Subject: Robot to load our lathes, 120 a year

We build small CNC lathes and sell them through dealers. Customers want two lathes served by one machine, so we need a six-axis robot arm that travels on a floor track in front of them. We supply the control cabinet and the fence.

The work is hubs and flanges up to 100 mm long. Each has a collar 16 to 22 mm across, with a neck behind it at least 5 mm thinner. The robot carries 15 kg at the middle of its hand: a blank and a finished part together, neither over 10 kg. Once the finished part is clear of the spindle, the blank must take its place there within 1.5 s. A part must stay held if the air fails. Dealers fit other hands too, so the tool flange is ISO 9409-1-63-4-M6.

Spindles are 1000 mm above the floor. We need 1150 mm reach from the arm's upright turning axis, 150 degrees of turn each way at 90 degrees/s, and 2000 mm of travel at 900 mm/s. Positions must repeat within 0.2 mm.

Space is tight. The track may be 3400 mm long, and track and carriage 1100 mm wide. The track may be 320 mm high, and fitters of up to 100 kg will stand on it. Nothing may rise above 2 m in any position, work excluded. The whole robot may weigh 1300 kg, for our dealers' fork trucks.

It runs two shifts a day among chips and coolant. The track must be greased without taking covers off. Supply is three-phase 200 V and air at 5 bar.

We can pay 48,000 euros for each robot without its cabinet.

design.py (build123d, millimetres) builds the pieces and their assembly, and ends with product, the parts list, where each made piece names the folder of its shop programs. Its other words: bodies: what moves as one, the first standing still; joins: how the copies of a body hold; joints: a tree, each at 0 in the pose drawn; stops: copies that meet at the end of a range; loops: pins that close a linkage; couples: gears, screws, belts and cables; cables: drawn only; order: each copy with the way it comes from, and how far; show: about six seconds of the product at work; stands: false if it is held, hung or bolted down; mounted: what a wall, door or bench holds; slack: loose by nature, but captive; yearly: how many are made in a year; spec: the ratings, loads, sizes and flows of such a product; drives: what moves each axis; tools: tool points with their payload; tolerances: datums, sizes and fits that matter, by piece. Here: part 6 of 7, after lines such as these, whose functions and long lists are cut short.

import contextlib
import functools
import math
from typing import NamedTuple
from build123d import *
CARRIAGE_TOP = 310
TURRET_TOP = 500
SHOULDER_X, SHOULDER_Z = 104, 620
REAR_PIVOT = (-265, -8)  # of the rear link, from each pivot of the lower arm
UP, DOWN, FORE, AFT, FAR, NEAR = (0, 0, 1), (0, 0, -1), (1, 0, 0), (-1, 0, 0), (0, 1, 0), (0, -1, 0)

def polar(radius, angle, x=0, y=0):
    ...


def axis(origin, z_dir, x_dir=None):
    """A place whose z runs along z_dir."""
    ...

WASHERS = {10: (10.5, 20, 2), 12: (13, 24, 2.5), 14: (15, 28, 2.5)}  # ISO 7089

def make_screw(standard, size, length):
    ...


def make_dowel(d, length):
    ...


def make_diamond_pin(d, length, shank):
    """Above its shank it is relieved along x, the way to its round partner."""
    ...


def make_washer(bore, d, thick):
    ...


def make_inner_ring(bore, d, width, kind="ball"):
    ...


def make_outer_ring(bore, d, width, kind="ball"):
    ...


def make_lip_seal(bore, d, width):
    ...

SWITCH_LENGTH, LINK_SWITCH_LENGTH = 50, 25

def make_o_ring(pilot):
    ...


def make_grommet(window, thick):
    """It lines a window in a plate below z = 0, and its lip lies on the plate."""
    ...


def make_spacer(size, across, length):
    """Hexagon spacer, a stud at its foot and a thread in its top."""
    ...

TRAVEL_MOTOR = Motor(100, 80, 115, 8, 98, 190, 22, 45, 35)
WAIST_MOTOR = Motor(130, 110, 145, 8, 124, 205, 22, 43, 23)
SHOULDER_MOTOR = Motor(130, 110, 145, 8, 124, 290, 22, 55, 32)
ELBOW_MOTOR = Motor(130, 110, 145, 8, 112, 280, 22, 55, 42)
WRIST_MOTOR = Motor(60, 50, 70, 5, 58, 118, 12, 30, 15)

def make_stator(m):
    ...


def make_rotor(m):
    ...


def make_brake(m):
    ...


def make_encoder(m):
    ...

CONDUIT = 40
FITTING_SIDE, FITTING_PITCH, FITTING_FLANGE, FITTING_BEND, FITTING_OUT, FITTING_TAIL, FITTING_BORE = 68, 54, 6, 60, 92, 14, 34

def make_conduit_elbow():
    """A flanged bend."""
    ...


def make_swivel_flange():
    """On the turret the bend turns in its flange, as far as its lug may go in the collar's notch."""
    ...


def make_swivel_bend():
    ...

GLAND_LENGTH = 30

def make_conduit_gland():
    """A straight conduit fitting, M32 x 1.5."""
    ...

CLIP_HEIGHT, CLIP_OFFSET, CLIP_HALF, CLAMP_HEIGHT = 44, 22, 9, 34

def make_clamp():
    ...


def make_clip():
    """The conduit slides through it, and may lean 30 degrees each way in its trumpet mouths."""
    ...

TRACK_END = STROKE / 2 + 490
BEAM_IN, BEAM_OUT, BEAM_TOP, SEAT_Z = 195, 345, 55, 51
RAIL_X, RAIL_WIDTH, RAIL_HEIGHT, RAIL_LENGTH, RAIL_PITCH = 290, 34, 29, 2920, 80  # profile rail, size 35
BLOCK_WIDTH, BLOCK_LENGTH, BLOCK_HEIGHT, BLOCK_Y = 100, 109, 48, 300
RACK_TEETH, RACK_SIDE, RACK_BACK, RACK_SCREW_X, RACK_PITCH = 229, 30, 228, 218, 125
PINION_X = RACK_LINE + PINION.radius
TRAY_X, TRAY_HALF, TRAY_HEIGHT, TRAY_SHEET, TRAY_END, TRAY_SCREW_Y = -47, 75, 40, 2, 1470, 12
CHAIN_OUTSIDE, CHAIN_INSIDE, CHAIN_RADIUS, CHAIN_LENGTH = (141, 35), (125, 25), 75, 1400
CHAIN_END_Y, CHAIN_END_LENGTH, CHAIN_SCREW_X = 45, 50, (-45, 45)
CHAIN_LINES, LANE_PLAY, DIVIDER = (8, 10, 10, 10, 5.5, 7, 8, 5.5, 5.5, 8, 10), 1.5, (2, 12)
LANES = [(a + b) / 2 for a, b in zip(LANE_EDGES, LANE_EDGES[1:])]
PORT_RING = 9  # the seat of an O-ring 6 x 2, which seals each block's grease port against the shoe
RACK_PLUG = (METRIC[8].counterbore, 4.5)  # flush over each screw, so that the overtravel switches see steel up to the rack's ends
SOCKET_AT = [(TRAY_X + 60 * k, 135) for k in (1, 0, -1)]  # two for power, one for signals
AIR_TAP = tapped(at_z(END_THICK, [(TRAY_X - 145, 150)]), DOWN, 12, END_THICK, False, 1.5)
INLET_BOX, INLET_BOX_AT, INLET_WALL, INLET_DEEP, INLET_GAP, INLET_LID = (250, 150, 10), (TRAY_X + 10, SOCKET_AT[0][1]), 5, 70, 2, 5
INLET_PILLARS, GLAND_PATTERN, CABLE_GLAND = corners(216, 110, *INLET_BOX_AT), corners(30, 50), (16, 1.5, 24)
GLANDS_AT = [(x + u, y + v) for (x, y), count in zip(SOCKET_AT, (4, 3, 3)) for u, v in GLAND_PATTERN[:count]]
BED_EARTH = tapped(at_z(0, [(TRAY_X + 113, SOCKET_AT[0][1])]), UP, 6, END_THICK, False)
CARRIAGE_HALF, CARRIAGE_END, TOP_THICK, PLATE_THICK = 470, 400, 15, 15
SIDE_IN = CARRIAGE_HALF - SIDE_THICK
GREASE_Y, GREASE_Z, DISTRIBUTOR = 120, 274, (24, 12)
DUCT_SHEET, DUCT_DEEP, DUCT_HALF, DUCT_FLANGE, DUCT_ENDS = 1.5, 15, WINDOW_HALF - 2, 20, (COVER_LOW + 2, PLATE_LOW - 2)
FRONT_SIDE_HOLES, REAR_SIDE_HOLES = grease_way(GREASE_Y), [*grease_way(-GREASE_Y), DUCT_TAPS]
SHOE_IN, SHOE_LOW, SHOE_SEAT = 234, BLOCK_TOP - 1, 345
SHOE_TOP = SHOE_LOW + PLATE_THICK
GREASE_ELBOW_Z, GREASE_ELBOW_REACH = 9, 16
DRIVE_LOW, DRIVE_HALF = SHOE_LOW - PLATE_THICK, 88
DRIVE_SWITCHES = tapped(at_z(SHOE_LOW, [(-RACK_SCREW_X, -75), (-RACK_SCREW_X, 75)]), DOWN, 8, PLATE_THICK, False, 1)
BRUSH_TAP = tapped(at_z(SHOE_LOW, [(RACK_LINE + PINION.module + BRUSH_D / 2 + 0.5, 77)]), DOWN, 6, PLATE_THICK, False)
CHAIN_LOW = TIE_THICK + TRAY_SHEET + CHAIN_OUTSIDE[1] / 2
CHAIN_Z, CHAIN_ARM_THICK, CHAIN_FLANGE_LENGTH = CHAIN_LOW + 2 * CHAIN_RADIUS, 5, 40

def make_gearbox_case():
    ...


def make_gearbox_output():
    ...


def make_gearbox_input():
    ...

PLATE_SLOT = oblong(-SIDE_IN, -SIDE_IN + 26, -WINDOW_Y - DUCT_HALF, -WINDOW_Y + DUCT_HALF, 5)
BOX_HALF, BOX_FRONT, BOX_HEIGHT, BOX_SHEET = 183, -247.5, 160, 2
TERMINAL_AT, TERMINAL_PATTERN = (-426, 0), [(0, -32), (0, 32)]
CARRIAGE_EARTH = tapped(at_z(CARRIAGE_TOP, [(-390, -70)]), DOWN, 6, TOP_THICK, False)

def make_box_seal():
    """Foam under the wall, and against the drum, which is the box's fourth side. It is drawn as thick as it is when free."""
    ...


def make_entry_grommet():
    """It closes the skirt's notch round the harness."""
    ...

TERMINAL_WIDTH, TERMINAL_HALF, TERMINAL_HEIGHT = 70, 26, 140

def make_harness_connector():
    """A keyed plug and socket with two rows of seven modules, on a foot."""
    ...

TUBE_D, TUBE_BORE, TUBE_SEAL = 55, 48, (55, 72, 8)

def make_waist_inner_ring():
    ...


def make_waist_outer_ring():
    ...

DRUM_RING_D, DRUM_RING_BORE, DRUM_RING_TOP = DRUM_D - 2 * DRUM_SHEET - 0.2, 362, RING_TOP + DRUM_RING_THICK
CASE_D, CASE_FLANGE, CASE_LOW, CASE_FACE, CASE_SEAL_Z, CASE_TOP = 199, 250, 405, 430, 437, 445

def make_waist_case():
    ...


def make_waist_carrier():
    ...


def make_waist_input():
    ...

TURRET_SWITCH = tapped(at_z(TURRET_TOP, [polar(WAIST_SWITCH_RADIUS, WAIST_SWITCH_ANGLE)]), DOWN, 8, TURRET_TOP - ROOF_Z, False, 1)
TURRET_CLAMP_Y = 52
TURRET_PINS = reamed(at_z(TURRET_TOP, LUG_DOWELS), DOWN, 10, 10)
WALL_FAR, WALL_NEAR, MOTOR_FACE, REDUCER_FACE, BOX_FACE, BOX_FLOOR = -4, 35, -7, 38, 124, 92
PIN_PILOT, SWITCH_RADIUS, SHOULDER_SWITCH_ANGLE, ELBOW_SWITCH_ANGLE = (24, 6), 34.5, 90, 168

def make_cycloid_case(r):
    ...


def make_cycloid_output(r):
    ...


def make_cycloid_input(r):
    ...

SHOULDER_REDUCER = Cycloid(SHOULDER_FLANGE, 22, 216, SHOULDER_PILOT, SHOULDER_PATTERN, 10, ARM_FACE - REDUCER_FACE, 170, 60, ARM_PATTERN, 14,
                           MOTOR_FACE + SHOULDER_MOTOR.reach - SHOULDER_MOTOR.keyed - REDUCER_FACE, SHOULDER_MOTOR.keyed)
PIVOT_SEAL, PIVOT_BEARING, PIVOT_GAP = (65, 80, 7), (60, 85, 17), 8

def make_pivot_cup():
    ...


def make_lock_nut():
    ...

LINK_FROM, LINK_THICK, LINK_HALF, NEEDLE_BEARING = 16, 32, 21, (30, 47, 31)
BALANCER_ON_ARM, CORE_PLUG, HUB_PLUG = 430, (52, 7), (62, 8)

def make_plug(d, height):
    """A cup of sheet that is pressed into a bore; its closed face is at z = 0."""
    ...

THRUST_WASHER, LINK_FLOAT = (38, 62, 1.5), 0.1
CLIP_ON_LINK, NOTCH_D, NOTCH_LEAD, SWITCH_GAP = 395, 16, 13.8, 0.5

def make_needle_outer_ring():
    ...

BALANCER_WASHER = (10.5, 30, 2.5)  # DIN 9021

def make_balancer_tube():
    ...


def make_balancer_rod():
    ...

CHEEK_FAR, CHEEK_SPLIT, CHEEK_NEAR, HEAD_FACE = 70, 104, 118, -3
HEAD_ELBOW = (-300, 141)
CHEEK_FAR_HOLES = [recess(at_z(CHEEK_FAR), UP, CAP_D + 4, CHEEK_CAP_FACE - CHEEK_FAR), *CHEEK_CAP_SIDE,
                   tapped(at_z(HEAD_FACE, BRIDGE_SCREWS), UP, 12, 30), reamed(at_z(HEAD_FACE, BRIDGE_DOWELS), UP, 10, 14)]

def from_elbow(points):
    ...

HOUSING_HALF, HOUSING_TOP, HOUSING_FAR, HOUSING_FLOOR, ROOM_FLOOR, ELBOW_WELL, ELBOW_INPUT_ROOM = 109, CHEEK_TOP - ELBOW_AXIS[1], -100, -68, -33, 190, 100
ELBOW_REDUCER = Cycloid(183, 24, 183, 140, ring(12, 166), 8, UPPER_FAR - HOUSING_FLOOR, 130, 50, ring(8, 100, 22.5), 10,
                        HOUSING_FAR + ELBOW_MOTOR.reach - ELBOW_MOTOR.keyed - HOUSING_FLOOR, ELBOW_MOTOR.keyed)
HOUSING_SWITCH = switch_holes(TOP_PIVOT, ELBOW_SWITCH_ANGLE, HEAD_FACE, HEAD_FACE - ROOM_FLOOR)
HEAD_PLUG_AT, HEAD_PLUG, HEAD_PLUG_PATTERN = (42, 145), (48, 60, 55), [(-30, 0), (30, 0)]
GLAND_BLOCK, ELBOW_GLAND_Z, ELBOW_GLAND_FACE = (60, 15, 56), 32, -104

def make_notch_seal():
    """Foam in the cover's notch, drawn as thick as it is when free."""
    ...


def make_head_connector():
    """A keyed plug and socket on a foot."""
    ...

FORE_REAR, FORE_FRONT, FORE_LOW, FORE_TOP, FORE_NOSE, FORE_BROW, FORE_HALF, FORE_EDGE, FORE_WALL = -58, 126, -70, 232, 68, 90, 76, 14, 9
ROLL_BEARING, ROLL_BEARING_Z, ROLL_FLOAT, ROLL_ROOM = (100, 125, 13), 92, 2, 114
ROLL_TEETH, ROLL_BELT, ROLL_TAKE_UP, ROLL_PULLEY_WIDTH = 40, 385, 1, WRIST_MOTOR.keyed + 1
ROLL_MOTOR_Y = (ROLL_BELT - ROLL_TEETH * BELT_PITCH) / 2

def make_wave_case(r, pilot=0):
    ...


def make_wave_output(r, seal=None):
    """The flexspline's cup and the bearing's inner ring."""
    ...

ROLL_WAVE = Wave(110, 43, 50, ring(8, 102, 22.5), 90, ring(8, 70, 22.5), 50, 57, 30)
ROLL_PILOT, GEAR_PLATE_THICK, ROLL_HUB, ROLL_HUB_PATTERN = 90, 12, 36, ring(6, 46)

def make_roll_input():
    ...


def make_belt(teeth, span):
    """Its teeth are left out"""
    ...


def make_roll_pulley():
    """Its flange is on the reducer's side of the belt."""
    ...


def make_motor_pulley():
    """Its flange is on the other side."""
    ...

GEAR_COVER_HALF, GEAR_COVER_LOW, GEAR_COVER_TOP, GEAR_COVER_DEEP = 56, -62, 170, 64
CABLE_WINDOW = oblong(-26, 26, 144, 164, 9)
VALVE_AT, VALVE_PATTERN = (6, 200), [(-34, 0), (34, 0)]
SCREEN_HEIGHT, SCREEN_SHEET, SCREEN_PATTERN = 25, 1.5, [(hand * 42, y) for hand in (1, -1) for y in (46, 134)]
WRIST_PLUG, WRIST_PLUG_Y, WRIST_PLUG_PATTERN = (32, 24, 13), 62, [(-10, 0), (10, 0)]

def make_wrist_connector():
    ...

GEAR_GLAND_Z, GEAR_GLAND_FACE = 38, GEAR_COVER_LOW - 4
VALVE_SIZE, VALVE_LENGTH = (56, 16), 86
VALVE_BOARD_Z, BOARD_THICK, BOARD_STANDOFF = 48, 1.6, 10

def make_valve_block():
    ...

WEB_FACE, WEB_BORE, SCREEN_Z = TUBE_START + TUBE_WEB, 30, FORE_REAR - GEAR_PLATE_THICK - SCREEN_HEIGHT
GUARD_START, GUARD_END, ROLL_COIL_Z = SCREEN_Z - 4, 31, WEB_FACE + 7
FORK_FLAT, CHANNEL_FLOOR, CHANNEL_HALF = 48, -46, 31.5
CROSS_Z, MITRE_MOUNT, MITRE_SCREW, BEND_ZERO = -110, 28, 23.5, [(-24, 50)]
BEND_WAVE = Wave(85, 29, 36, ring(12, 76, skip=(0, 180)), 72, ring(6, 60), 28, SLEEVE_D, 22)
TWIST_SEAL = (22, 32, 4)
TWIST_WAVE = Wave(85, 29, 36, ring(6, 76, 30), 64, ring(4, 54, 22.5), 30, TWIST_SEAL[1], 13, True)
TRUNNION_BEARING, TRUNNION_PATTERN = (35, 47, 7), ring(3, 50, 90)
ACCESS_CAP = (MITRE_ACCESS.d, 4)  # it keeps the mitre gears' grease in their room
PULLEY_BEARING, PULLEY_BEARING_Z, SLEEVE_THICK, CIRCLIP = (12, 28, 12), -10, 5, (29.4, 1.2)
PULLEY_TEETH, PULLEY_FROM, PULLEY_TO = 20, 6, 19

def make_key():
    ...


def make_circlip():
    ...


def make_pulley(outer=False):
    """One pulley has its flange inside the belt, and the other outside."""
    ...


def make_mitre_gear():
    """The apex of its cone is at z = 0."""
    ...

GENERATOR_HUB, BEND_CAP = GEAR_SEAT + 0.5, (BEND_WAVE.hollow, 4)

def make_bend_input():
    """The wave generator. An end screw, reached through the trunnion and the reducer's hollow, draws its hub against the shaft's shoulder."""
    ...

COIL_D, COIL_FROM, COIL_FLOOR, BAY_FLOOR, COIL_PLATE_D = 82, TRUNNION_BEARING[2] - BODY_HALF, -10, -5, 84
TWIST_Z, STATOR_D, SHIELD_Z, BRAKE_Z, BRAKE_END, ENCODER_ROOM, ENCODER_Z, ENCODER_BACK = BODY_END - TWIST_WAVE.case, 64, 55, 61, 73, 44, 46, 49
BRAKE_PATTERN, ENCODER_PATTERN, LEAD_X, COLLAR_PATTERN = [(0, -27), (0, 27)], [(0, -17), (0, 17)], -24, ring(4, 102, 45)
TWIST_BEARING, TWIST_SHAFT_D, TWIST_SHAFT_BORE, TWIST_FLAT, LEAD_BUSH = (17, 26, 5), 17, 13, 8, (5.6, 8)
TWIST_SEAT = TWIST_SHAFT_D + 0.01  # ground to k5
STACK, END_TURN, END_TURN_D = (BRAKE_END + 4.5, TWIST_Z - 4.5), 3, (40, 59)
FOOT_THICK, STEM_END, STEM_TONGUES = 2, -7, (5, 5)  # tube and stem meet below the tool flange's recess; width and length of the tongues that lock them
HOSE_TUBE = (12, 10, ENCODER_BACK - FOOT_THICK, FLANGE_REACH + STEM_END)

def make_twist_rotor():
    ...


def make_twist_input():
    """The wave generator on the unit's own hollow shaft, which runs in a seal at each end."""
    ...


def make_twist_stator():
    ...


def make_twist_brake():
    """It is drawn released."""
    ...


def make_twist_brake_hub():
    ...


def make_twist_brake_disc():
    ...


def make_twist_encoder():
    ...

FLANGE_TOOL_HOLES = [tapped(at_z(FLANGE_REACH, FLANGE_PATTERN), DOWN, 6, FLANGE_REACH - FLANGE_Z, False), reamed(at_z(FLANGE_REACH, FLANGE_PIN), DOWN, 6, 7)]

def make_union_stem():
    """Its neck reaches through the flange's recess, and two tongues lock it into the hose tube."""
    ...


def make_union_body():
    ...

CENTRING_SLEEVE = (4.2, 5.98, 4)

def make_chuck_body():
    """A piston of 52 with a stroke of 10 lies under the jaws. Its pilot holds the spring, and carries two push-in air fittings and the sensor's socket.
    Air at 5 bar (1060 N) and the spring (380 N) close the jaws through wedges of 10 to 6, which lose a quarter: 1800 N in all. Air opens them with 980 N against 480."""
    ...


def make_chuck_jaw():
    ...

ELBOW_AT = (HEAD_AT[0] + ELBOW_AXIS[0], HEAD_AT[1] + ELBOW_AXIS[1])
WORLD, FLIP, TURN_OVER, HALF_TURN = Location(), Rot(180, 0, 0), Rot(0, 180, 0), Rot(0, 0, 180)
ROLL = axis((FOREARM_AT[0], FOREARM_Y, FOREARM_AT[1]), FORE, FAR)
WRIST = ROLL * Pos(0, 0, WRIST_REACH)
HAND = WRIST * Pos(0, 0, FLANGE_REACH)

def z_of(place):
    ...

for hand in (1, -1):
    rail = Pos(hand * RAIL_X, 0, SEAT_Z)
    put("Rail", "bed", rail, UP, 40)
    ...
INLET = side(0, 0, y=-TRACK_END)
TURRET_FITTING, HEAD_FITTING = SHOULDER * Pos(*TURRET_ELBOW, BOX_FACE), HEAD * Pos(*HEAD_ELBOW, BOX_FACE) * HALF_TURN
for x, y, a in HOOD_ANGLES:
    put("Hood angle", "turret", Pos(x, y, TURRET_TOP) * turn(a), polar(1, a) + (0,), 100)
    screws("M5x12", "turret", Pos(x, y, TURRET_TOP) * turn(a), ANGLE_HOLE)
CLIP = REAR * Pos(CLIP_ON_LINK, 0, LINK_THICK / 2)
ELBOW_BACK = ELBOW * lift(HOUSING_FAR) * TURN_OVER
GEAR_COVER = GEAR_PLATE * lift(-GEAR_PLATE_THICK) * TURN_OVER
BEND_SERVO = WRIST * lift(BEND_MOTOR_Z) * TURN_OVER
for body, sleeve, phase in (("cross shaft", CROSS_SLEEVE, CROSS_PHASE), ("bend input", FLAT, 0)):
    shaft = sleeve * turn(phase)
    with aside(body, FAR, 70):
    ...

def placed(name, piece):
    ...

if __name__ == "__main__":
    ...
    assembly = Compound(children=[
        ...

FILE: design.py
        *placed("O-ring 196", make_o_ring(CASE_D)),  # O-ring 196
        *placed("O-ring 157", make_o_ring(SHOULDER_REDUCER.pilot)),  # O-ring 157
        *placed("O-ring 137", make_o_ring(ELBOW_REDUCER.pilot)),  # O-ring 137
        *placed("O-ring 6", make_o_ring(PORT_RING)),  # O-ring 6
        *placed("Earth terminal 3", make_washer(3.2, 6.5, 1)),  # Earth terminal 3
        *placed("Earth terminal 6", make_washer(6.4, 12, 1)),  # Earth terminal 6
        *placed("Plate grommet", make_grommet(PLATE_SLOT, TOP_THICK)),  # Plate grommet
        *placed("Entry grommet", make_entry_grommet()),  # Entry grommet
        *placed("Box seal", make_box_seal()),  # Box seal
        *placed("Window grommet", make_grommet(CABLE_WINDOW, GEAR_PLATE_THICK)),  # Window grommet
        *placed("Lead grommet", make_washer(*LEAD_BUSH, BRAKE_Z - SHIELD_Z)),  # Lead grommet
        *placed("Harness clamp", make_clamp()),  # Harness clamp
        *placed("Screen spacer", make_spacer(4, 7, SCREEN_HEIGHT)),  # Screen spacer
        *placed("Rack plug", make_plug(*RACK_PLUG)),  # Rack plug
        *placed("Hard washer 10", make_washer(*WASHERS[10])),  # Hard washer 10
        *placed("Hard washer 12", make_washer(*WASHERS[12])),  # Hard washer 12
        *placed("Hard washer 14", make_washer(*WASHERS[14])),  # Hard washer 14
        *placed("Harness connector", make_harness_connector()),  # Harness connector
        *placed("Head connector", make_head_connector()),  # Head connector
        *placed("Wrist connector", make_wrist_connector()),  # Wrist connector
        *placed("Notch seal", make_notch_seal()),  # Notch seal
        *placed("Box pillar", make_spacer(6, 13, BOX_HEIGHT)),  # Box pillar
        *placed("Board spacer", make_spacer(3, 5.5, BOARD_STANDOFF)),  # Board spacer
        *placed("Gearbox case", make_gearbox_case()),  # Gearbox case
        *placed("Gearbox output", make_gearbox_output()),  # Gearbox output
        *placed("Gearbox input", make_gearbox_input()),  # Gearbox input
        *placed("Waist reducer case", make_waist_case()),  # Waist reducer case
        *placed("Waist reducer carrier", make_waist_carrier()),  # Waist reducer carrier
        *placed("Waist reducer input", make_waist_input()),  # Waist reducer input
        *placed("Shoulder reducer case", make_cycloid_case(SHOULDER_REDUCER)),  # Shoulder reducer case
        *placed("Shoulder reducer output", make_cycloid_output(SHOULDER_REDUCER)),  # Shoulder reducer output
        *placed("Shoulder reducer input", make_cycloid_input(SHOULDER_REDUCER)),  # Shoulder reducer input
        *placed("Elbow reducer case", make_cycloid_case(ELBOW_REDUCER)),  # Elbow reducer case
        *placed("Elbow reducer output", make_cycloid_output(ELBOW_REDUCER)),  # Elbow reducer output
        *placed("Elbow reducer input", make_cycloid_input(ELBOW_REDUCER)),  # Elbow reducer input
        *placed("Roll reducer case", make_wave_case(ROLL_WAVE, ROLL_PILOT)),  # Roll reducer case
        *placed("Roll reducer output", make_wave_output(ROLL_WAVE)),  # Roll reducer output
        *placed("Roll reducer input", make_roll_input()),  # Roll reducer input
        *placed("Bend reducer case", make_wave_case(BEND_WAVE)),  # Bend reducer case
        *placed("Bend reducer output", make_wave_output(BEND_WAVE)),  # Bend reducer output
        *placed("Bend reducer input", make_bend_input()),  # Bend reducer input
        *placed("Twist reducer case", make_wave_case(TWIST_WAVE)),  # Twist reducer case
        *placed("Twist reducer output", make_wave_output(TWIST_WAVE, TWIST_SEAL)),  # Twist reducer output
        *placed("Twist reducer input", make_twist_input()),  # Twist reducer input
        *placed("Twist reducer seal", make_lip_seal(*TWIST_SEAL)),  # Twist reducer seal
        *placed("Travel stator", make_stator(TRAVEL_MOTOR)),  # Travel stator
        *placed("Travel rotor", make_rotor(TRAVEL_MOTOR)),  # Travel rotor
        *placed("Travel brake", make_brake(TRAVEL_MOTOR)),  # Travel brake
        *placed("Travel encoder", make_encoder(TRAVEL_MOTOR)),  # Travel encoder
        *placed("Waist stator", make_stator(WAIST_MOTOR)),  # Waist stator
        *placed("Waist rotor", make_rotor(WAIST_MOTOR)),  # Waist rotor
        *placed("Waist brake", make_brake(WAIST_MOTOR)),  # Waist brake
        *placed("Waist encoder", make_encoder(WAIST_MOTOR)),  # Waist encoder
        *placed("Shoulder stator", make_stator(SHOULDER_MOTOR)),  # Shoulder stator
        *placed("Shoulder rotor", make_rotor(SHOULDER_MOTOR)),  # Shoulder rotor
        *placed("Shoulder brake", make_brake(SHOULDER_MOTOR)),  # Shoulder brake
        *placed("Shoulder encoder", make_encoder(SHOULDER_MOTOR)),  # Shoulder encoder
        *placed("Elbow stator", make_stator(ELBOW_MOTOR)),  # Elbow stator
        *placed("Elbow rotor", make_rotor(ELBOW_MOTOR)),  # Elbow rotor
        *placed("Elbow brake", make_brake(ELBOW_MOTOR)),  # Elbow brake
        *placed("Elbow encoder", make_encoder(ELBOW_MOTOR)),  # Elbow encoder
        *placed("Wrist stator", make_stator(WRIST_MOTOR)),  # Wrist stator
        *placed("Wrist rotor", make_rotor(WRIST_MOTOR)),  # Wrist rotor
        *placed("Wrist brake", make_brake(WRIST_MOTOR)),  # Wrist brake
        *placed("Wrist encoder", make_encoder(WRIST_MOTOR)),  # Wrist encoder
        *placed("Twist stator", make_twist_stator()),  # Twist stator
        *placed("Twist rotor", make_twist_rotor()),  # Twist rotor
        *placed("Twist brake", make_twist_brake()),  # Twist brake
        *placed("Twist brake disc", make_twist_brake_disc()),  # Twist brake disc
        *placed("Twist brake hub", make_twist_brake_hub()),  # Twist brake hub
        *placed("Twist encoder", make_twist_encoder()),  # Twist encoder
        *placed("Twist encoder disc", make_washer(TWIST_SEAT + 0.03, 25, 2)),  # Twist encoder disc
        *placed("Waist bearing inner ring", make_waist_inner_ring()),  # Waist bearing inner ring
        *placed("Waist bearing outer ring", make_waist_outer_ring()),  # Waist bearing outer ring
        *placed("Pivot bearing inner ring", make_inner_ring(*PIVOT_BEARING, "taper")),  # Pivot bearing inner ring
        *placed("Pivot bearing outer ring", make_pivot_cup()),  # Pivot bearing outer ring
        *placed("Needle bearing inner ring", make_inner_ring(*NEEDLE_BEARING, "needle")),  # Needle bearing inner ring
        *placed("Needle bearing outer ring", make_needle_outer_ring()),  # Needle bearing outer ring
        *placed("Thrust washer", make_washer(*THRUST_WASHER)),  # Thrust washer
        *placed("Roll bearing inner ring", make_inner_ring(*ROLL_BEARING)),  # Roll bearing inner ring
        *placed("Roll bearing outer ring", make_outer_ring(*ROLL_BEARING)),  # Roll bearing outer ring
        *placed("Trunnion bearing inner ring", make_inner_ring(*TRUNNION_BEARING)),  # Trunnion bearing inner ring
        *placed("Trunnion bearing outer ring", make_outer_ring(*TRUNNION_BEARING)),  # Trunnion bearing outer ring
        *placed("Pulley bearing inner ring", make_inner_ring(*PULLEY_BEARING)),  # Pulley bearing inner ring
        *placed("Pulley bearing outer ring", make_outer_ring(*PULLEY_BEARING)),  # Pulley bearing outer ring
        *placed("Twist bearing inner ring", make_inner_ring(*TWIST_BEARING)),  # Twist bearing inner ring
        *placed("Twist bearing outer ring", make_outer_ring(*TWIST_BEARING)),  # Twist bearing outer ring
        *placed("Tube seal", make_lip_seal(*TUBE_SEAL)),  # Tube seal
        *placed("Pivot seal", make_lip_seal(*PIVOT_SEAL)),  # Pivot seal
        *placed("Lock nut", make_lock_nut()),  # Lock nut
        *placed("Core plug", make_plug(*CORE_PLUG)),  # Core plug
        *placed("Hub plug", make_plug(*HUB_PLUG)),  # Hub plug
        *placed("Balancer tube", make_balancer_tube()),  # Balancer tube
        *placed("Balancer rod", make_balancer_rod()),  # Balancer rod
        *placed("End washer 6", make_washer(6.6, 30, 4)),  # End washer 6
        *placed("End washer 10", make_washer(11, 50, 5)),  # End washer 10
        *placed("End washer 4", make_washer(4.5, 18, 2)),  # End washer 4
        *placed("Washer 10", make_washer(*BALANCER_WASHER)),  # Washer 10
        *placed("Conduit bend", make_conduit_elbow()),  # Conduit bend
        *placed("Swivel flange", make_swivel_flange()),  # Swivel flange
        *placed("Swivel bend", make_swivel_bend()),  # Swivel bend
        *placed("Conduit gland", make_conduit_gland()),  # Conduit gland
        *placed("Conduit clip", make_clip()),  # Conduit clip
        *placed("Valve block", make_valve_block()),  # Valve block
        *placed("Mitre gear", make_mitre_gear()),  # Mitre gear
        *placed("Bend pulley", make_pulley()),  # Bend pulley
        *placed("Cross pulley", make_pulley(True)),  # Cross pulley
        *placed("Belt", make_belt(PULLEY_TEETH, CROSS_Z)),  # Belt
        *placed("Roll pulley", make_roll_pulley()),  # Roll pulley
        *placed("Motor pulley", make_motor_pulley()),  # Motor pulley
        *placed("Roll belt", make_belt(ROLL_TEETH, ROLL_MOTOR_Y)),  # Roll belt
        *placed("Key", make_key()),  # Key
        *placed("Diamond pin 6x12", make_diamond_pin(6, 12, FLANGE_TOOL_HOLES[1].depth)),  # Diamond pin 6x12
        *placed("Diamond pin 6x20", make_diamond_pin(6, 20, GEAR_PLATE_THICK - 1)),  # Diamond pin 6x20
        *placed("Diamond pin 10x20", make_diamond_pin(10, 20, TURRET_PINS.depth)),  # Diamond pin 10x20
        *placed("Diamond pin 10x24", make_diamond_pin(10, 24, CHEEK_FAR_HOLES[-1].depth)),  # Diamond pin 10x24
        *placed("Diamond pin 10x30", make_diamond_pin(10, 30, TOP_THICK)),  # Diamond pin 10x30
        *placed("Circlip", make_circlip()),  # Circlip
        *placed("Sealing cap", make_plug(*BEND_CAP)),  # Sealing cap
        *placed("Access cap", make_plug(*ACCESS_CAP)),  # Access cap
        *placed("Union stem", make_union_stem()),  # Union stem
        *placed("Union body", make_union_body()),  # Union body
        *placed("Centring sleeve", make_washer(*CENTRING_SLEEVE)),  # Centring sleeve
        *placed("Chuck body", make_chuck_body()),  # Chuck body
        *placed("Chuck jaw", make_chuck_jaw()),  # Chuck jaw
        *placed("Button screw M4x6, thread lock", make_screw("ISO7380", 4, 6)),  # Button screw M4x6, thread lock
        *placed("Button screw M4x8, thread lock", make_screw("ISO7380", 4, 8)),  # Button screw M4x8, thread lock
        *placed("Button screw M4x12, thread lock", make_screw("ISO7380", 4, 12)),  # Button screw M4x12, thread lock
        *placed("Button screw M5x8, thread lock", make_screw("ISO7380", 5, 8)),  # Button screw M5x8, thread lock
        *placed("Button screw M6x12, thread lock", make_screw("ISO7380", 6, 12)),  # Button screw M6x12, thread lock
        *placed("Cap screw M3x6, thread lock", make_screw("ISO4762", 3, 6)),  # Cap screw M3x6, thread lock
        *placed("Cap screw M4x10, thread lock", make_screw("ISO4762", 4, 10)),  # Cap screw M4x10, thread lock
        *placed("Cap screw M4x12, thread lock", make_screw("ISO4762", 4, 12)),  # Cap screw M4x12, thread lock
        *placed("Cap screw M4x16, thread lock", make_screw("ISO4762", 4, 16)),  # Cap screw M4x16, thread lock
        *placed("Cap screw M4x20, thread lock", make_screw("ISO4762", 4, 20)),  # Cap screw M4x20, thread lock
        *placed("Cap screw M4x25, thread lock", make_screw("ISO4762", 4, 25)),  # Cap screw M4x25, thread lock
        *placed("Cap screw M4x35, thread lock", make_screw("ISO4762", 4, 35)),  # Cap screw M4x35, thread lock
        *placed("Cap screw M5x12, thread lock", make_screw("ISO4762", 5, 12)),  # Cap screw M5x12, thread lock
        *placed("Cap screw M5x16, nylon patch", make_screw("ISO4762", 5, 16)),  # Cap screw M5x16, nylon patch
        *placed("Cap screw M5x16, thread lock", make_screw("ISO4762", 5, 16)),  # Cap screw M5x16, thread lock
        *placed("Cap screw M5x20, thread lock", make_screw("ISO4762", 5, 20)),  # Cap screw M5x20, thread lock
        *placed("Cap screw M6x10, thread lock", make_screw("ISO4762", 6, 10)),  # Cap screw M6x10, thread lock
        *placed("Cap screw M6x16, thread lock", make_screw("ISO4762", 6, 16)),  # Cap screw M6x16, thread lock
        *placed("Cap screw M6x25, thread lock", make_screw("ISO4762", 6, 25)),  # Cap screw M6x25, thread lock
        *placed("Cap screw M6x30, thread lock", make_screw("ISO4762", 6, 30)),  # Cap screw M6x30, thread lock
        *placed("Cap screw M6x40, thread lock", make_screw("ISO4762", 6, 40)),  # Cap screw M6x40, thread lock
        *placed("Cap screw M6x60, thread lock", make_screw("ISO4762", 6, 60)),  # Cap screw M6x60, thread lock
        *placed("Cap screw M6x65, thread lock", make_screw("ISO4762", 6, 65)),  # Cap screw M6x65, thread lock
        *placed("Cap screw M8x16, thread lock", make_screw("ISO4762", 8, 16)),  # Cap screw M8x16, thread lock
        *placed("Cap screw M8x20, thread lock", make_screw("ISO4762", 8, 20)),  # Cap screw M8x20, thread lock
        *placed("Cap screw M8x25, thread lock", make_screw("ISO4762", 8, 25)),  # Cap screw M8x25, thread lock
        *placed("Cap screw M8x30, thread lock", make_screw("ISO4762", 8, 30)),  # Cap screw M8x30, thread lock
        *placed("Cap screw M8x40, thread lock", make_screw("ISO4762", 8, 40)),  # Cap screw M8x40, thread lock
        *placed("Cap screw M10x25, thread lock", make_screw("ISO4762", 10, 25)),  # Cap screw M10x25, thread lock
        *placed("Cap screw M10x30, thread lock", make_screw("ISO4762", 10, 30)),  # Cap screw M10x30, thread lock
        *placed("Cap screw M10x60, thread lock", make_screw("ISO4762", 10, 60)),  # Cap screw M10x60, thread lock
        *placed("Cap screw M10x65, thread lock", make_screw("ISO4762", 10, 65)),  # Cap screw M10x65, thread lock
        *placed("Cap screw M10x75, thread lock", make_screw("ISO4762", 10, 75)),  # Cap screw M10x75, thread lock
        *placed("Cap screw M12x30, thread lock", make_screw("ISO4762", 12, 30)),  # Cap screw M12x30, thread lock
        *placed("Cap screw M12x40, thread lock", make_screw("ISO4762", 12, 40)),  # Cap screw M12x40, thread lock
        *placed("Cap screw M12x55, thread lock", make_screw("ISO4762", 12, 55)),  # Cap screw M12x55, thread lock
        *placed("Cap screw M12x80, thread lock", make_screw("ISO4762", 12, 80)),  # Cap screw M12x80, thread lock
        *placed("Cap screw M14x60, thread lock", make_screw("ISO4762", 14, 60)),  # Cap screw M14x60, thread lock
        *placed("Cap screw M14x120, thread lock", make_screw("ISO4762", 14, 120)),  # Cap screw M14x120, thread lock
        *placed("Countersunk screw M3x12, thread lock", make_screw("ISO10642", 3, 12)),  # Countersunk screw M3x12, thread lock
        *placed("Countersunk screw M4x10, thread lock", make_screw("ISO10642", 4, 10)),  # Countersunk screw M4x10, thread lock
        *placed("Countersunk screw M5x10, thread lock", make_screw("ISO10642", 5, 10)),  # Countersunk screw M5x10, thread lock
        *placed("Countersunk screw M5x16, thread lock", make_screw("ISO10642", 5, 16)),  # Countersunk screw M5x16, thread lock
        *placed("Countersunk screw M8x60, thread lock", make_screw("ISO10642", 8, 60)),  # Countersunk screw M8x60, thread lock
        *placed("Dowel 6x20", make_dowel(6, 20)),  # Dowel 6x20
        *placed("Dowel 10x20", make_dowel(10, 20)),  # Dowel 10x20
        *placed("Dowel 10x24", make_dowel(10, 24)),  # Dowel 10x24
        *placed("Dowel 10x30", make_dowel(10, 30)),  # Dowel 10x30
        *placed("Hexagon bolt M16x40, thread lock", make_screw("ISO4017", 16, 40)),  # Hexagon bolt M16x40, thread lock
        *placed("Set screw M4x6, thread lock", make_screw("ISO4026", 4, 6)),  # Set screw M4x6, thread lock
        *placed("Set screw M6x25, thread lock", make_screw("ISO4026", 6, 25)),  # Set screw M6x25, thread lock
        *placed("Set screw M16x50, thread lock", make_screw("ISO4026", 16, 50)),  # Set screw M16x50, thread lock
    ])


def point(frame, x=0, y=0, z=0):
    return [round(c, 3) for c in (frame * Pos(x, y, z)).position]


def hinge(name, on, moves, frame, limits=None):
    return {"name": name, "type": "hinge", "on": on, "moves": moves, "at": point(frame), "axis": z_of(frame), **({"range": limits} if limits else {})}


def spins(body, on, frame):
    return hinge(body, on, body, frame)


def geared(follows, drive, ratio, follower, driver, **more):
    return {"follows": follows, "drive": drive, "ratio": ratio, "between": [follower, driver], **more}


def drive(joint, motor, copy, rated, peak, speed):
    return {"joint": joint, "by": [f"{motor} stator-{copy}", f"{motor} rotor-{copy}"], "rated": rated, "peak": peak, "speed": speed, "brake": True}


def run(body, frame, *points):
    """A cable's way through corners (x, y, z, radius): places (body, point, direction)."""
    at = [(frame * Pos(*p[:3])).position for p in points]
    ways = [(b - a).normalized() for a, b in zip(at, at[1:])]
    route = [(body, at[0], ways[0])]
    for corner, p, before, after in zip(at[1:], points[1:], ways, ways[1:]):
        half = math.radians(before.get_angle(after)) / 2
        reach, inward = p[3] * math.tan(half), (after - before).normalized()
        route += [(body, corner - before * reach, before), (body, corner + inward * (p[3] / math.cos(half) - p[3]), (before + after).normalized()), (body, corner + after * reach, after)]
    return route + [(body, at[-1], ways[-1])]


def by(body, frame, at, way):
    return [(body, (frame * Pos(*at)).position, ((frame * Pos(*way)).position - frame.position).normalized())]


def beside(route, offset):
    """The way of one cable in a bundle."""
    offset, out = Vector(offset), []
    for (body, at, way), (_, _, last) in zip(route, route[:1] + route):
        offset -= (last + way) * (offset.dot(way) / (1 + last.dot(way)))
        out.append((body, at + offset, way))
    return out


def cable(d, finish, route):
    kept = [b for a, b in zip([None] + route, route) if not a or (a[1] - b[1]).length > 1]
    for k, hand in ((0, -1), (-1, 1)) if d < CONDUIT else ():  # its ends are plugged in
        kept[k] = (kept[k][0], kept[k][1] + kept[k][2] * hand, kept[k][2])
    return {"d": d, "finish": finish, "through": [[body, [round(c, 2) for c in at], [round(c, 4) for c in way]] for body, at, way in kept]}


# Electrics. The controller's cabinet, with the breakers, amplifiers, contactors and stop buttons, is left out
#   200 V three-phase behind a 30 A breaker, from one amplifier an axis, which limits its motor's current; rated / peak current and the cores of its power cable, with an earth core as thick:
#     travel 9 / 27 A, 1.5 mm2; waist 9 / 27 A, 1.5 mm2; shoulder 15 / 45 A, 2.5 mm2; elbow 6 / 18 A, 1 mm2; roll and bend 2.6 / 8 A, 0.5 mm2; twist 2 / 6 A, 0.5 mm2.
#     At full speed the motors turn at: travel 2870, waist 2210, shoulder 2340, elbow 1820, roll and bend 3000, twist 3200 rpm. Each may run to 1.5 times its rated speed.
#     Each amplifier's torque limit is set to its drive's peak at the joint, which guards the reducer.
#   Earth: each motor's frame is on its cable's earth core, and is screwed to bare metal of its link. The bed, the carriage and the wrist body have an earth screw each.
#   24 V behind a 6 A fuse, from the cabinet's brake relays: seven brakes, 0.3 to 0.9 A each, on a pair in each motor's power cable.
#   24 V behind a 1 A fuse, from the cabinet's I/O supply: five overtravel switches, and through the valve lead the valve board, its two valves (42 mA each) and two grip sensors.
#   5 V 1.5 A, from the amplifiers: seven encoders, each on its own screened cable; the battery board keeps their counts with 3.6 V, through its lead to the harness connector.
#   Air at 5 bar: inlet, harness connector, valve block, two hoses a chuck. A valve at rest closes its chuck; when the air fails, the check valve, the chuck's spring and the claws keep the part.
#   The stop buttons, the fence's gate and the overtravel switches lie in the two-channel stop circuit, which drops the amplifiers' contactors and the brake relays.
#   Sockets: the 70 A poles take the phases of shoulder and waist in one, and of travel and elbow in the other; the 16 A poles take the wrist's motors and the brakes.
#     Three cables of 11 screened pairs bring the encoders, the switches and the valve lead to the third. All lie side by side in the energy chain, between its dividers.
#   A rotary union with slip ring takes the chucks' air and their sensors across the twist axis.
#   The harness parts at three plugs: in the connector box, in the elbow housing and under the gear cover. From the last, five flat cables of 1 x 8 go on: power (0.5 mm2) and a
#     screened one for the encoder of bend and twist each, and one for the grip sensors. With the four hoses they lie in a coil at the roll and in another at the bend, and only bend there.
#     The roll's coil has three turns and gives 250 degrees each way, the bend's two turns and 160. Where a flat cable changes its plane it is folded, and in a round hole it is rolled up.
#   Plugs and cable ties are left out, and each cable ends in the part that it feeds
POWER, SIGNAL, EARTH, AIR, GREASE, CONDUIT_GREY = "#d9731e rubber", "#2f6b3a rubber", "#b5c22e rubber", "#3b7fc4 plastic", "black plastic", "#55565a plastic"
CONNECTOR_X, CONNECTOR_SIDE = TERMINAL_AT[0], TERMINAL_HALF
RISER_X = DUCT_DEEP / 2 - SIDE_IN
CHAIN_TURN = (CHAIN_LENGTH - math.pi * CHAIN_RADIUS + CHAIN_END_LENGTH / 2 - CHAIN_END_Y + CHAIN_FLANGE_LENGTH - DRIVE_HALF) / 2 + CHAIN_RADIUS - 2
CHAIN = (by("bed", WORLD, (TRAY_X, CHAIN_END_LENGTH / 2 - CHAIN_END_Y, CHAIN_LOW), FAR)
         + run("carriage", WORLD, (TRAY_X, CHAIN_TURN - CHAIN_RADIUS, CHAIN_LOW), (TRAY_X, CHAIN_TURN + 2, CHAIN_LOW, CHAIN_RADIUS), (TRAY_X, CHAIN_TURN + 2, CHAIN_Z, CHAIN_RADIUS),
               (TRAY_X, CHAIN_FLANGE_LENGTH - DRIVE_HALF, CHAIN_Z)))


def riser(y, top, deep=0):
    """Through the shoe's window, under the cover's skirt and up the duct to the harness connector."""
    x, low = RISER_X + deep, 78 + deep
    return [(-300 - deep, y, 185 + deep, 45), (-360 - deep, y, low, 45 - deep), (x, y, low, 45 - deep), (x, y, top, 45), (x, -CONNECTOR_SIDE, top)]


def through_chain(finish, inlet, lane, *rise):
    """From the inlet plate, in its lane of the chain, to the riser."""
    x = TRAY_X + LANES[lane]
    return cable(CHAIN_LINES[lane], finish, inlet + by("bed", WORLD, (x, 350 - TRACK_END, CHAIN_LOW), FAR) + beside(CHAIN, (LANES[lane], 0, 0))
                 + run("carriage", WORLD, (x, -DRIVE_HALF, CHAIN_Z), (x, -145 - 9 * lane, CHAIN_Z, 36), *riser(*rise)))


def through_gland(k):
    """From its socket, across the inlet box."""
    x, y = GLANDS_AT[k]
    middle = min((at[0] for at in SOCKET_AT), key=lambda u: abs(u - x))
    return sum([by("bed", INLET, at, DOWN) for at in (((x + middle) / 2, y, 0), (x, y, 5 - INLET_DEEP), (x, y, -INLET_DEEP - INLET_LID - CABLE_GLAND[2]))], [])


CABLES = [*[cable((CHAIN_OUTSIDE[0] - CHAIN_INSIDE[0]) / 2, "black plastic", beside(CHAIN, (hand * (CHAIN_OUTSIDE[0] + CHAIN_INSIDE[0]) / 4, 0, 0))) for hand in (1, -1)],
          # Power: shoulder, waist, roll, bend; travel, elbow, twist
          through_chain(POWER, through_gland(3), 10, -169, 440), through_chain(POWER, through_gland(0), 9, -159, 430, -3),
          through_chain(POWER, through_gland(2), 8, -159, 430, 4), through_chain(POWER, through_gland(1), 7, -150, 421, 4),
          through_chain(POWER, through_gland(4), 6, -150, 421, -3), through_chain(POWER, through_gland(5), 5, -141.5, 412, -3),
          through_chain(POWER, through_gland(6), 4, -141.5, 412, 4),
          through_chain(SIGNAL, through_gland(7), 3, -96.5, 367), through_chain(SIGNAL, through_gland(8), 2, -86.5, 357), through_chain(SIGNAL, through_gland(9), 1, -76.5, 347),
          through_chain(AIR, by("bed", INLET, (*AIR_TAP.points[0][:2], 0), DOWN) + by("bed", INLET, (*AIR_TAP.points[0][:2], -INLET_DEEP), DOWN)
                        + by("bed", WORLD, (TRAY_X + LANES[0] - 4, 235 - TRACK_END, 80), (0.2, 1, -0.7)), 0, -133, 403)]
for d, finish, z, y, top in ((8, POWER, 178, -124, 394), (6, SIGNAL, 158, -116, 386)):
    x = PINION_X - TRAVEL_MOTOR.plugs[1]
    CABLES.append(cable(d, finish, run("carriage", WORLD, (x, 80, z), (x - 32, 80, z, 28), (x - 32, y, 185, 28), (-305, y, 185, 20), *riser(y, top)[1:])))
for (x, y, _), lane, top in zip(DRIVE_SWITCHES.points, (-104, -110), (375, 380)):
    CABLES.append(cable(4, SIGNAL, run("carriage", WORLD, (x, y, SEAT_Z + RACK_SIDE + 1 + SWITCH_LENGTH), (x, y, 146, 13), (-255, y, 146, 14), (-255, lane, 146, 14), (-322, lane, 146, 20),
                                       *riser(lane, top)[1:])))
CABLES.append(cable(4, SIGNAL, run("carriage", WORLD, (CONNECTOR_X, CONNECTOR_SIDE, 350), (CONNECTOR_X, 57, 350, 16), (CONNECTOR_X, 57, CARRIAGE_TOP + BOARD_STANDOFF + BOARD_THICK))))
(x, y, z), (u, v, _) = CARRIAGE_EARTH.points[0], BED_EARTH.points[0]
CABLES += [cable(4, EARTH, by("carriage", WORLD, (CONNECTOR_X + 12, -CONNECTOR_SIDE, 330), NEAR) + by("carriage", WORLD, (x, y + 6, z + 2.2), NEAR)),
           cable(4, EARTH, by("bed", INLET, (SOCKET_AT[0][0], v, 0), DOWN) + by("bed", INLET, (u - 30, v, -14), FORE) + by("bed", INLET, (u - 6, v, -2.2), FORE))]
for frame, holes in ((WORLD, FRONT_SIDE_HOLES), (HALF_TURN, REAR_SIDE_HOLES)):
    for hand in (1, -1):
        x, y, z = SIDE_IN - DISTRIBUTOR[1] / 2, holes[0].points[0][1] + 6 * hand, SHOE_TOP + 2.5
        CABLES.append(cable(4, GREASE, run("carriage", frame, (x, y, GREASE_Z - DISTRIBUTOR[0] / 2), (x, y, z, 12), (RAIL_X, y, z, 20), (RAIL_X, hand * (BLOCK_Y - 60), z, 20),
                                           (RAIL_X, hand * (BLOCK_Y - 35), SHOE_TOP + GREASE_ELBOW_Z, 20), (RAIL_X, hand * (BLOCK_Y - GREASE_ELBOW_REACH), SHOE_TOP + GREASE_ELBOW_Z))))
(u, v, w), z = BRUSH_TAP.points[0], SHOE_TOP + 2.5
CABLES.append(cable(4, GREASE, run("carriage", WORLD, (-x, GREASE_Y, GREASE_Z - DISTRIBUTOR[0] / 2), (-x, GREASE_Y, z, 12), (-SHOE_IN + 2, GREASE_Y, z, 20), (u, GREASE_Y, w + GREASE_ELBOW_Z, 14),
                                   (u, v + GREASE_ELBOW_REACH, w + GREASE_ELBOW_Z))))

BUNDLE_Z = CARRIAGE_TOP + CLAMP_HEIGHT, TURRET_TOP + CLAMP_HEIGHT
UP_THE_TUBE = (run("carriage", WORLD, (CONNECTOR_X + TERMINAL_WIDTH / 2, 0, BUNDLE_Z[0]), (-345, 0, BUNDLE_Z[0], 200), (-270, 0, 330, 200), (0, 0, 330, 44), (0, 0, 376))
               + run("turret", WORLD, (0, 0, 484), (0, 0, BUNDLE_Z[1], 46), (0, TURRET_CLAMP_Y + 10, BUNDLE_Z[1])))
ROUND_THE_MOTOR = run("turret", WORLD, (0, 72, 534), (0, 160, 538, 62), (-202, 160, 538, 62), (-202, -20, 538))
THROUGH_BEND = [(0, 0, -BOX_FACE + BOX_FLOOR - 10), (0, 0, FITTING_OUT, FITTING_BEND), (0, FITTING_BEND + FITTING_TAIL, FITTING_OUT)]
THROUGH_SWIVEL = [("conduit swivel" if k else body, at, way) for k, (body, at, way) in enumerate(run("turret", TURRET_FITTING, *THROUGH_BEND))]
# It is 733 long and slides in its holder. From end to end of the shoulder's range its bend swivels, and it keeps clear of the arm at a radius of 135 or more.
FIRST_CONDUIT = (THROUGH_SWIVEL[-1:] + by("rear link", CLIP, (0, CLIP_OFFSET, CLIP_HEIGHT), (1, 0.15, 0)) + by("rear link", CLIP, (150, 56, CLIP_HEIGHT), (1, 0.15, 0))
                 + run("head", HEAD_FITTING, *THROUGH_BEND[::-1])[:1])
HOLE_X, HOLE_Y = from_elbow([HEAD_ELBOW])[0]
INTO_HEAD = THROUGH_SWIVEL + FIRST_CONDUIT[1:-1] + run("head", HEAD_FITTING, *THROUGH_BEND[:0:-1], (0, 0, ROOM_FLOOR - BOX_FACE + 4))
PLUG_FLOOR = HOUSING_FAR - ROOM_FLOOR
TO_HEAD_PLUG = run("head", ELBOW_BACK, (-HOLE_X, HOLE_Y, PLUG_FLOOR), (-HOLE_X, HOLE_Y, PLUG_FLOOR + 32, 30), (HEAD_PLUG[0] / 2 - HEAD_PLUG_AT[0], HOLE_Y - 4, PLUG_FLOOR + 32))
PAST_THE_MOTOR = run("head", ELBOW_BACK, (-HEAD_PLUG_AT[0], HEAD_PLUG_AT[1], PLUG_FLOOR + HEAD_PLUG[2]), (-HEAD_PLUG_AT[0], HEAD_PLUG_AT[1], ELBOW_GLAND_Z, 40), (-74, 60, ELBOW_GLAND_Z, 60),
                     (-74, -42, ELBOW_GLAND_Z, 55), (0, -76, ELBOW_GLAND_Z, 26), (0, ELBOW_GLAND_FACE - GLAND_LENGTH, ELBOW_GLAND_Z))

# It is 850 long and hangs in a loop behind the lower arm; at the elbow's lower end it needs 730.
SECOND_CONDUIT = (run("head", WORLD, tuple(PAST_THE_MOTOR[-1][1]), (ELBOW_AT[0], ELBOW_GLAND_Z - HOUSING_FAR, 1043, 3 * CONDUIT), (-500, 125, 822, 3 * CONDUIT), (-270, 70, 822))
                  + by("forearm", WORLD, (-128, 78, 1165), (0.25, 0.05, 1))
                  + by("forearm", GEAR_COVER, (0, GEAR_GLAND_FACE - GLAND_LENGTH, GEAR_GLAND_Z), FAR))
HARNESS = [UP_THE_TUBE, ROUND_THE_MOTOR, INTO_HEAD, TO_HEAD_PLUG]
TO_FOREARM = PAST_THE_MOTOR + SECOND_CONDUIT[1:] + by("forearm", GEAR_COVER, (0, GEAR_COVER_LOW + 6, GEAR_GLAND_Z), FAR)


def harness(stages, radius, angle):
    return beside(sum(HARNESS[:stages], []), (0, *polar(radius, angle)))


def forearm_line(d, finish, radius, angle, onward):
    """One cable to the head's connector, and one from there on."""
    x, z = polar(radius, angle)
    return [cable(d, finish, harness(4, radius, angle)), cable(d, finish, beside(TO_FOREARM, (x, 0, z)) + onward)]


def through_window(x, rear, *corners):
    return run("forearm", ROLL, (x, 30, rear), (x, 154, rear, 20), *corners)


WRIST_PLUG_Z = SCREEN_Z - SCREEN_SHEET - WRIST_PLUG[2] / 2


def to_wrist_plug(x, rise):
    y = WRIST_PLUG_Y + rise
    return run("forearm", ROLL, (x, 0, WRIST_PLUG_Z), (x, y, WRIST_PLUG_Z, 17), (math.copysign(WRIST_PLUG[0] / 2, x), y, WRIST_PLUG_Z))


FLAT_CABLE, HOSE = (1, 8), 3
HOSE_PITCH, HOSE_BEND, FOLD = HOSE + 0.1, 3 * HOSE + 0.5, 3 * FLAT_CABLE[0] + 0.5
ROLL_COIL, BEND_COIL = (20, 37, 3), (22.5, 38, 2)  # inner radius, outer radius, turns
BEND_AXIS = WRIST * axis((0, 0, 0), FORE, FAR)


def coil(bodies, frame, z, radii, start, end):
    """A spiral about z from one angle to another; its inner half is drawn with the hub's body, and its outer half with the room's."""
    count, rise = round((end - start) / 45), (radii[1] - radii[0]) / math.radians(end - start)
    spots = [(radii[0] + (radii[1] - radii[0]) * k / count, start + (end - start) * k / count, bodies[2 * k > count]) for k in range(count + 1)]
    return sum([by(body, frame, (*polar(r, a), z), (*polar(r, a + 90, *polar(rise, a)), 0)) for r, a, body in spots], [])


def out_of_hub(body, frame, radius, angle, start, z):
    """A hose runs along the hub's bore, and turns out through its open side."""
    at = polar(radius, angle)
    return run(body, frame, (*at, start), (*at, z, HOSE_BEND), (*polar(HOSE_BEND + 0.1, angle + 90, *at), z))[:-1]


def along_fork(y, deep=0):
    """Past the bend motor, and along the fork's channel."""
    return by("fork", ROLL, (-36 - deep, y, 70), UP) + by("fork", WRIST, (-36 - deep, y, -163), UP) + by("fork", WRIST, (-54 - deep, y, -112), UP)


def to_union(x, y, lane):
    return by("wrist", WRIST, (BAY_FLOOR - 2, lane, 8), UP) + by("wrist", WRIST, (x, y, HOSE_TUBE[2] - 4), UP) + by("wrist", HAND, (x, y, STEM_END), UP)


def chuck_hose(k):
    """From its valve through both coils to the rotary union."""
    x, angle, lane, back = 3.2 * k - 1.2, 75 - 22 * k, 1.4 + 3.2 * k, 7.1 - 3.2 * k
    (u, v), z = polar(8.5, angle), ROLL_COIL_Z + FLAT_CABLE[1] + 2.5 + HOSE_PITCH * k
    route = run("forearm", ROLL, (VALVE_AT[0] + 8 * k - 12, VALVE_AT[1], FORE_REAR + VALVE_LENGTH), (VALVE_AT[0] + 8 * k - 12, VALVE_AT[1], 46, 14), (x, 158, 46, 14), (x, 158, -116, 14), (u, v, -116, 12),
                (u, v, GUARD_START + 12))
    leaves = math.degrees(math.atan2(lane, -36)) - 30
    route += out_of_hub("forearm", ROLL, 8.5, angle, 0, z) + coil(("forearm", "fork"), ROLL, z, ROLL_COIL[:2], angle + 105, 360 * ROLL_COIL[2] + leaves)
    route += by("fork", ROLL, (-36, lane, z + 18), UP) + along_fork(lane)
    angle, z = math.degrees(math.acos(lane / 12.5)), COIL_FROM + FLAT_CABLE[1] + 2 + HOSE_PITCH * k
    route += run("fork", WRIST, (-55, lane, -40), (-55, *polar(12.5, angle), HOSE_BEND), (CHANNEL_FLOOR + 2, *polar(12.5, angle)))
    route += out_of_hub("fork", BEND_AXIS, 12.5, angle, -40, z) + coil(("fork", "wrist"), BEND_AXIS, z, BEND_COIL[:2], angle + 100, 360 * BEND_COIL[2] + 195)
    route += by("wrist", BEND_AXIS, (*polar(38.5, 246 + back), BAY_FLOOR - 2 - (3 - k) * 0.8), (*polar(1, 336 + back), 0.15)) + by("wrist", BEND_AXIS, (back, -22, BAY_FLOOR - 2), FAR)
    return cable(HOSE, AIR, route + to_union(*[(-0.8, 3.1), (-3.4, 0), (-0.3, 0), (-0.8, -3.1)][k], back - 2.3))


def roll_band(layer, end):
    """A flat cable from the wrist's connector, through the guard and the roll's coil."""
    y, z, more = 1.1 * layer - 4.5, ROLL_COIL_Z + 0.5 + FLAT_CABLE[1] / 2, 1.05 * layer
    return (run("forearm", ROLL, (-4 * layer, WRIST_PLUG_Y - WRIST_PLUG[1] / 2, WRIST_PLUG_Z), (-2, y, WRIST_PLUG_Z + layer - 3, 5), (-2, y, z, FOLD), (*polar(11, 150 - 6 * layer), z))
            + coil(("forearm", "fork"), ROLL, z, [r + more for r in ROLL_COIL[:2]], 215, 360 * ROLL_COIL[2] + end))


def to_bend_motor(layer, x):
    return (roll_band(layer, 65 - x) + by("fork", ROLL, (x, 41, ROLL_COIL_Z + 16), UP) + by("fork", ROLL, (x, 41, 40), UP) + by("fork", ROLL, (x, 34, 70), UP)
            + by("fork", BEND_SERVO, (-x, 34, PLUG_TO), DOWN))


def to_wrist(layer):
    """On through the trunnion and the bend's coil, to the bay under it."""
    deep, z = 1.05 * (layer + 1), COIL_FROM + 0.3 + FLAT_CABLE[1] / 2
    return (roll_band(layer, 175) + by("fork", ROLL, (-36 - deep, -6.5, ROLL_COIL_Z + 18), UP) + along_fork(-6.5, deep)
            + run("fork", WRIST, (-54 - deep, -6.5, -40), (-54 - deep, -6.5, deep - 3, 6), (z, -6.5, deep - 3, FOLD), (z, *polar(15, 150 - 6 * deep)))
            + coil(("fork", "wrist"), BEND_AXIS, z, [r + deep for r in BEND_COIL[:2]], 205, 360 * BEND_COIL[2] + 280)
            + by("wrist", BEND_AXIS, (*polar(38 + deep, 320), BAY_FLOOR - 3), (*polar(1, 60), 0.3)) + by("wrist", BEND_AXIS, (*polar(24, 333), BAY_FLOOR - 2 + deep), (*polar(-1, 333), 0)))


PLUG_FACE, PLUG_TO = WRIST_MOTOR.plugs[1::2]
BOARD_UNDER = VALVE_AT[1] - VALVE_SIZE[1] / 2 - BOARD_STANDOFF - BOARD_THICK
SWITCH_END = LINK_FROM - SWITCH_GAP - LINK_SWITCH_LENGTH
ELBOW_SWITCH_AT = -HOUSING_SWITCH[0].points[0][0], HOUSING_SWITCH[0].points[0][1]
CABLES += [
    cable(CONDUIT, CONDUIT_GREY, FIRST_CONDUIT),
    cable(CONDUIT, CONDUIT_GREY, SECOND_CONDUIT),
    # Waist, shoulder and elbow: power, encoder, overtravel switch
    cable(8, POWER, harness(1, 13.2, 60) + run("turret", WORLD, (-11, 82, 530), (-7, 156, 565, 55), (-156, 156, 590, 50), (-156, 97, 590, 26), (-156, 97, 555))),
    cable(6, SIGNAL, harness(1, 12.2, 95) + run("turret", WORLD, (-12, 82, 540), (-12, 154, 580, 55), (-156, 154, 600, 55), (-156, 73, 600, 26), (-156, 73, 555))),
    cable(4, SIGNAL, harness(1, 11.2, 330) + run("turret", WORLD, (6, 80, 525), (6, 144, 525, 30), (120, 144, 525, 30), (140, 144, 550, 16), (TURRET_SWITCH.points[0][0], 144, 550, 14),
                                                 (TURRET_SWITCH.points[0][0], 144, DRUM_RING_TOP + 1 + SWITCH_LENGTH))),
    cable(10, POWER, harness(1, 14.2, 290) + run("turret", WORLD, (14, 74, 529), (24, 130, 529, 34), (32, 130, 608, 34), (32, 62, 608))),
    cable(6, SIGNAL, harness(1, 12.2, 245) + run("turret", WORLD, (11, 74, 539), (14, 112, 539, 26), (18, 112, 632, 26), (32, 62, 632))),
    cable(4, SIGNAL, harness(2, 11.2, 155) + run("turret", WORLD, (-196, -40, 551), (-192, -62, 556, 14), (-161, -60, REAR_PIVOT[1] + SWITCH_RADIUS + SHOULDER_Z, 16),
                                                 (-161, -BOX_FACE - SWITCH_END, REAR_PIVOT[1] + SWITCH_RADIUS + SHOULDER_Z))),
    cable(7, POWER, harness(3, 12.7, 0) + run("head", ELBOW_BACK, (38, 174, -20), (30, 170, 38, 30), (12, 100, 38, 40), (12, ELBOW_MOTOR.plugs[1], 38))),
    cable(6, SIGNAL, harness(3, 12.2, 180) + run("head", ELBOW_BACK, (36, 153, -30), (24, 153, 52, 30), (-12, 100, 38, 40), (-12, ELBOW_MOTOR.plugs[1], 38))),
    cable(4, SIGNAL, harness(3, 11.2, 205) + run("head", ELBOW_BACK, (42, 156, -40), (42, 160, -10, 14), (*ELBOW_SWITCH_AT, -10, 14), (*ELBOW_SWITCH_AT, HOUSING_FAR - HEAD_FACE - SWITCH_END))),
    # Roll, bend and twist: power, encoder
    *forearm_line(5.5, POWER, 6.3, 0, through_window(-20, -114, (-20, 154, -50, 20), (-6, 150, FORE_REAR + 17, 17), (-6, ROLL_MOTOR_Y + PLUG_FACE, FORE_REAR + 19))),
    *forearm_line(5, SIGNAL, 6.3, 51, through_window(20, -114, (20, 154, -50, 20), (6, 150, FORE_REAR + 17, 16), (6, ROLL_MOTOR_Y + PLUG_FACE, FORE_REAR + 19))),
    *forearm_line(5.5, POWER, 6.3, 103, to_wrist_plug(-34, -5)), *forearm_line(5, SIGNAL, 6.3, 154, to_wrist_plug(34, -5)),
    *forearm_line(5.5, POWER, 6.3, 206, to_wrist_plug(-40, 5)), *forearm_line(5, SIGNAL, 6.3, 257, to_wrist_plug(40, 5)),
    cable(FLAT_CABLE[0], POWER, to_bend_motor(2, 6)), cable(FLAT_CABLE[0], SIGNAL, to_bend_motor(1, -6)),
    cable(FLAT_CABLE[0], POWER, to_wrist(0) + run("wrist", WRIST, (BAY_FLOOR - 4, 1, 10), (BAY_FLOOR - 4, 1, 45, FOLD), (LEAD_X, 0, 45, FOLD), (LEAD_X, 0, STACK[0] - END_TURN))),
    cable(FLAT_CABLE[0], SIGNAL, to_wrist(-1) + run("wrist", WRIST, (BAY_FLOOR - 4, -3, 10), (BAY_FLOOR - 4, -3, 44, FOLD), (-17, -3, 44, FOLD), (-17, -3, ENCODER_BACK))),
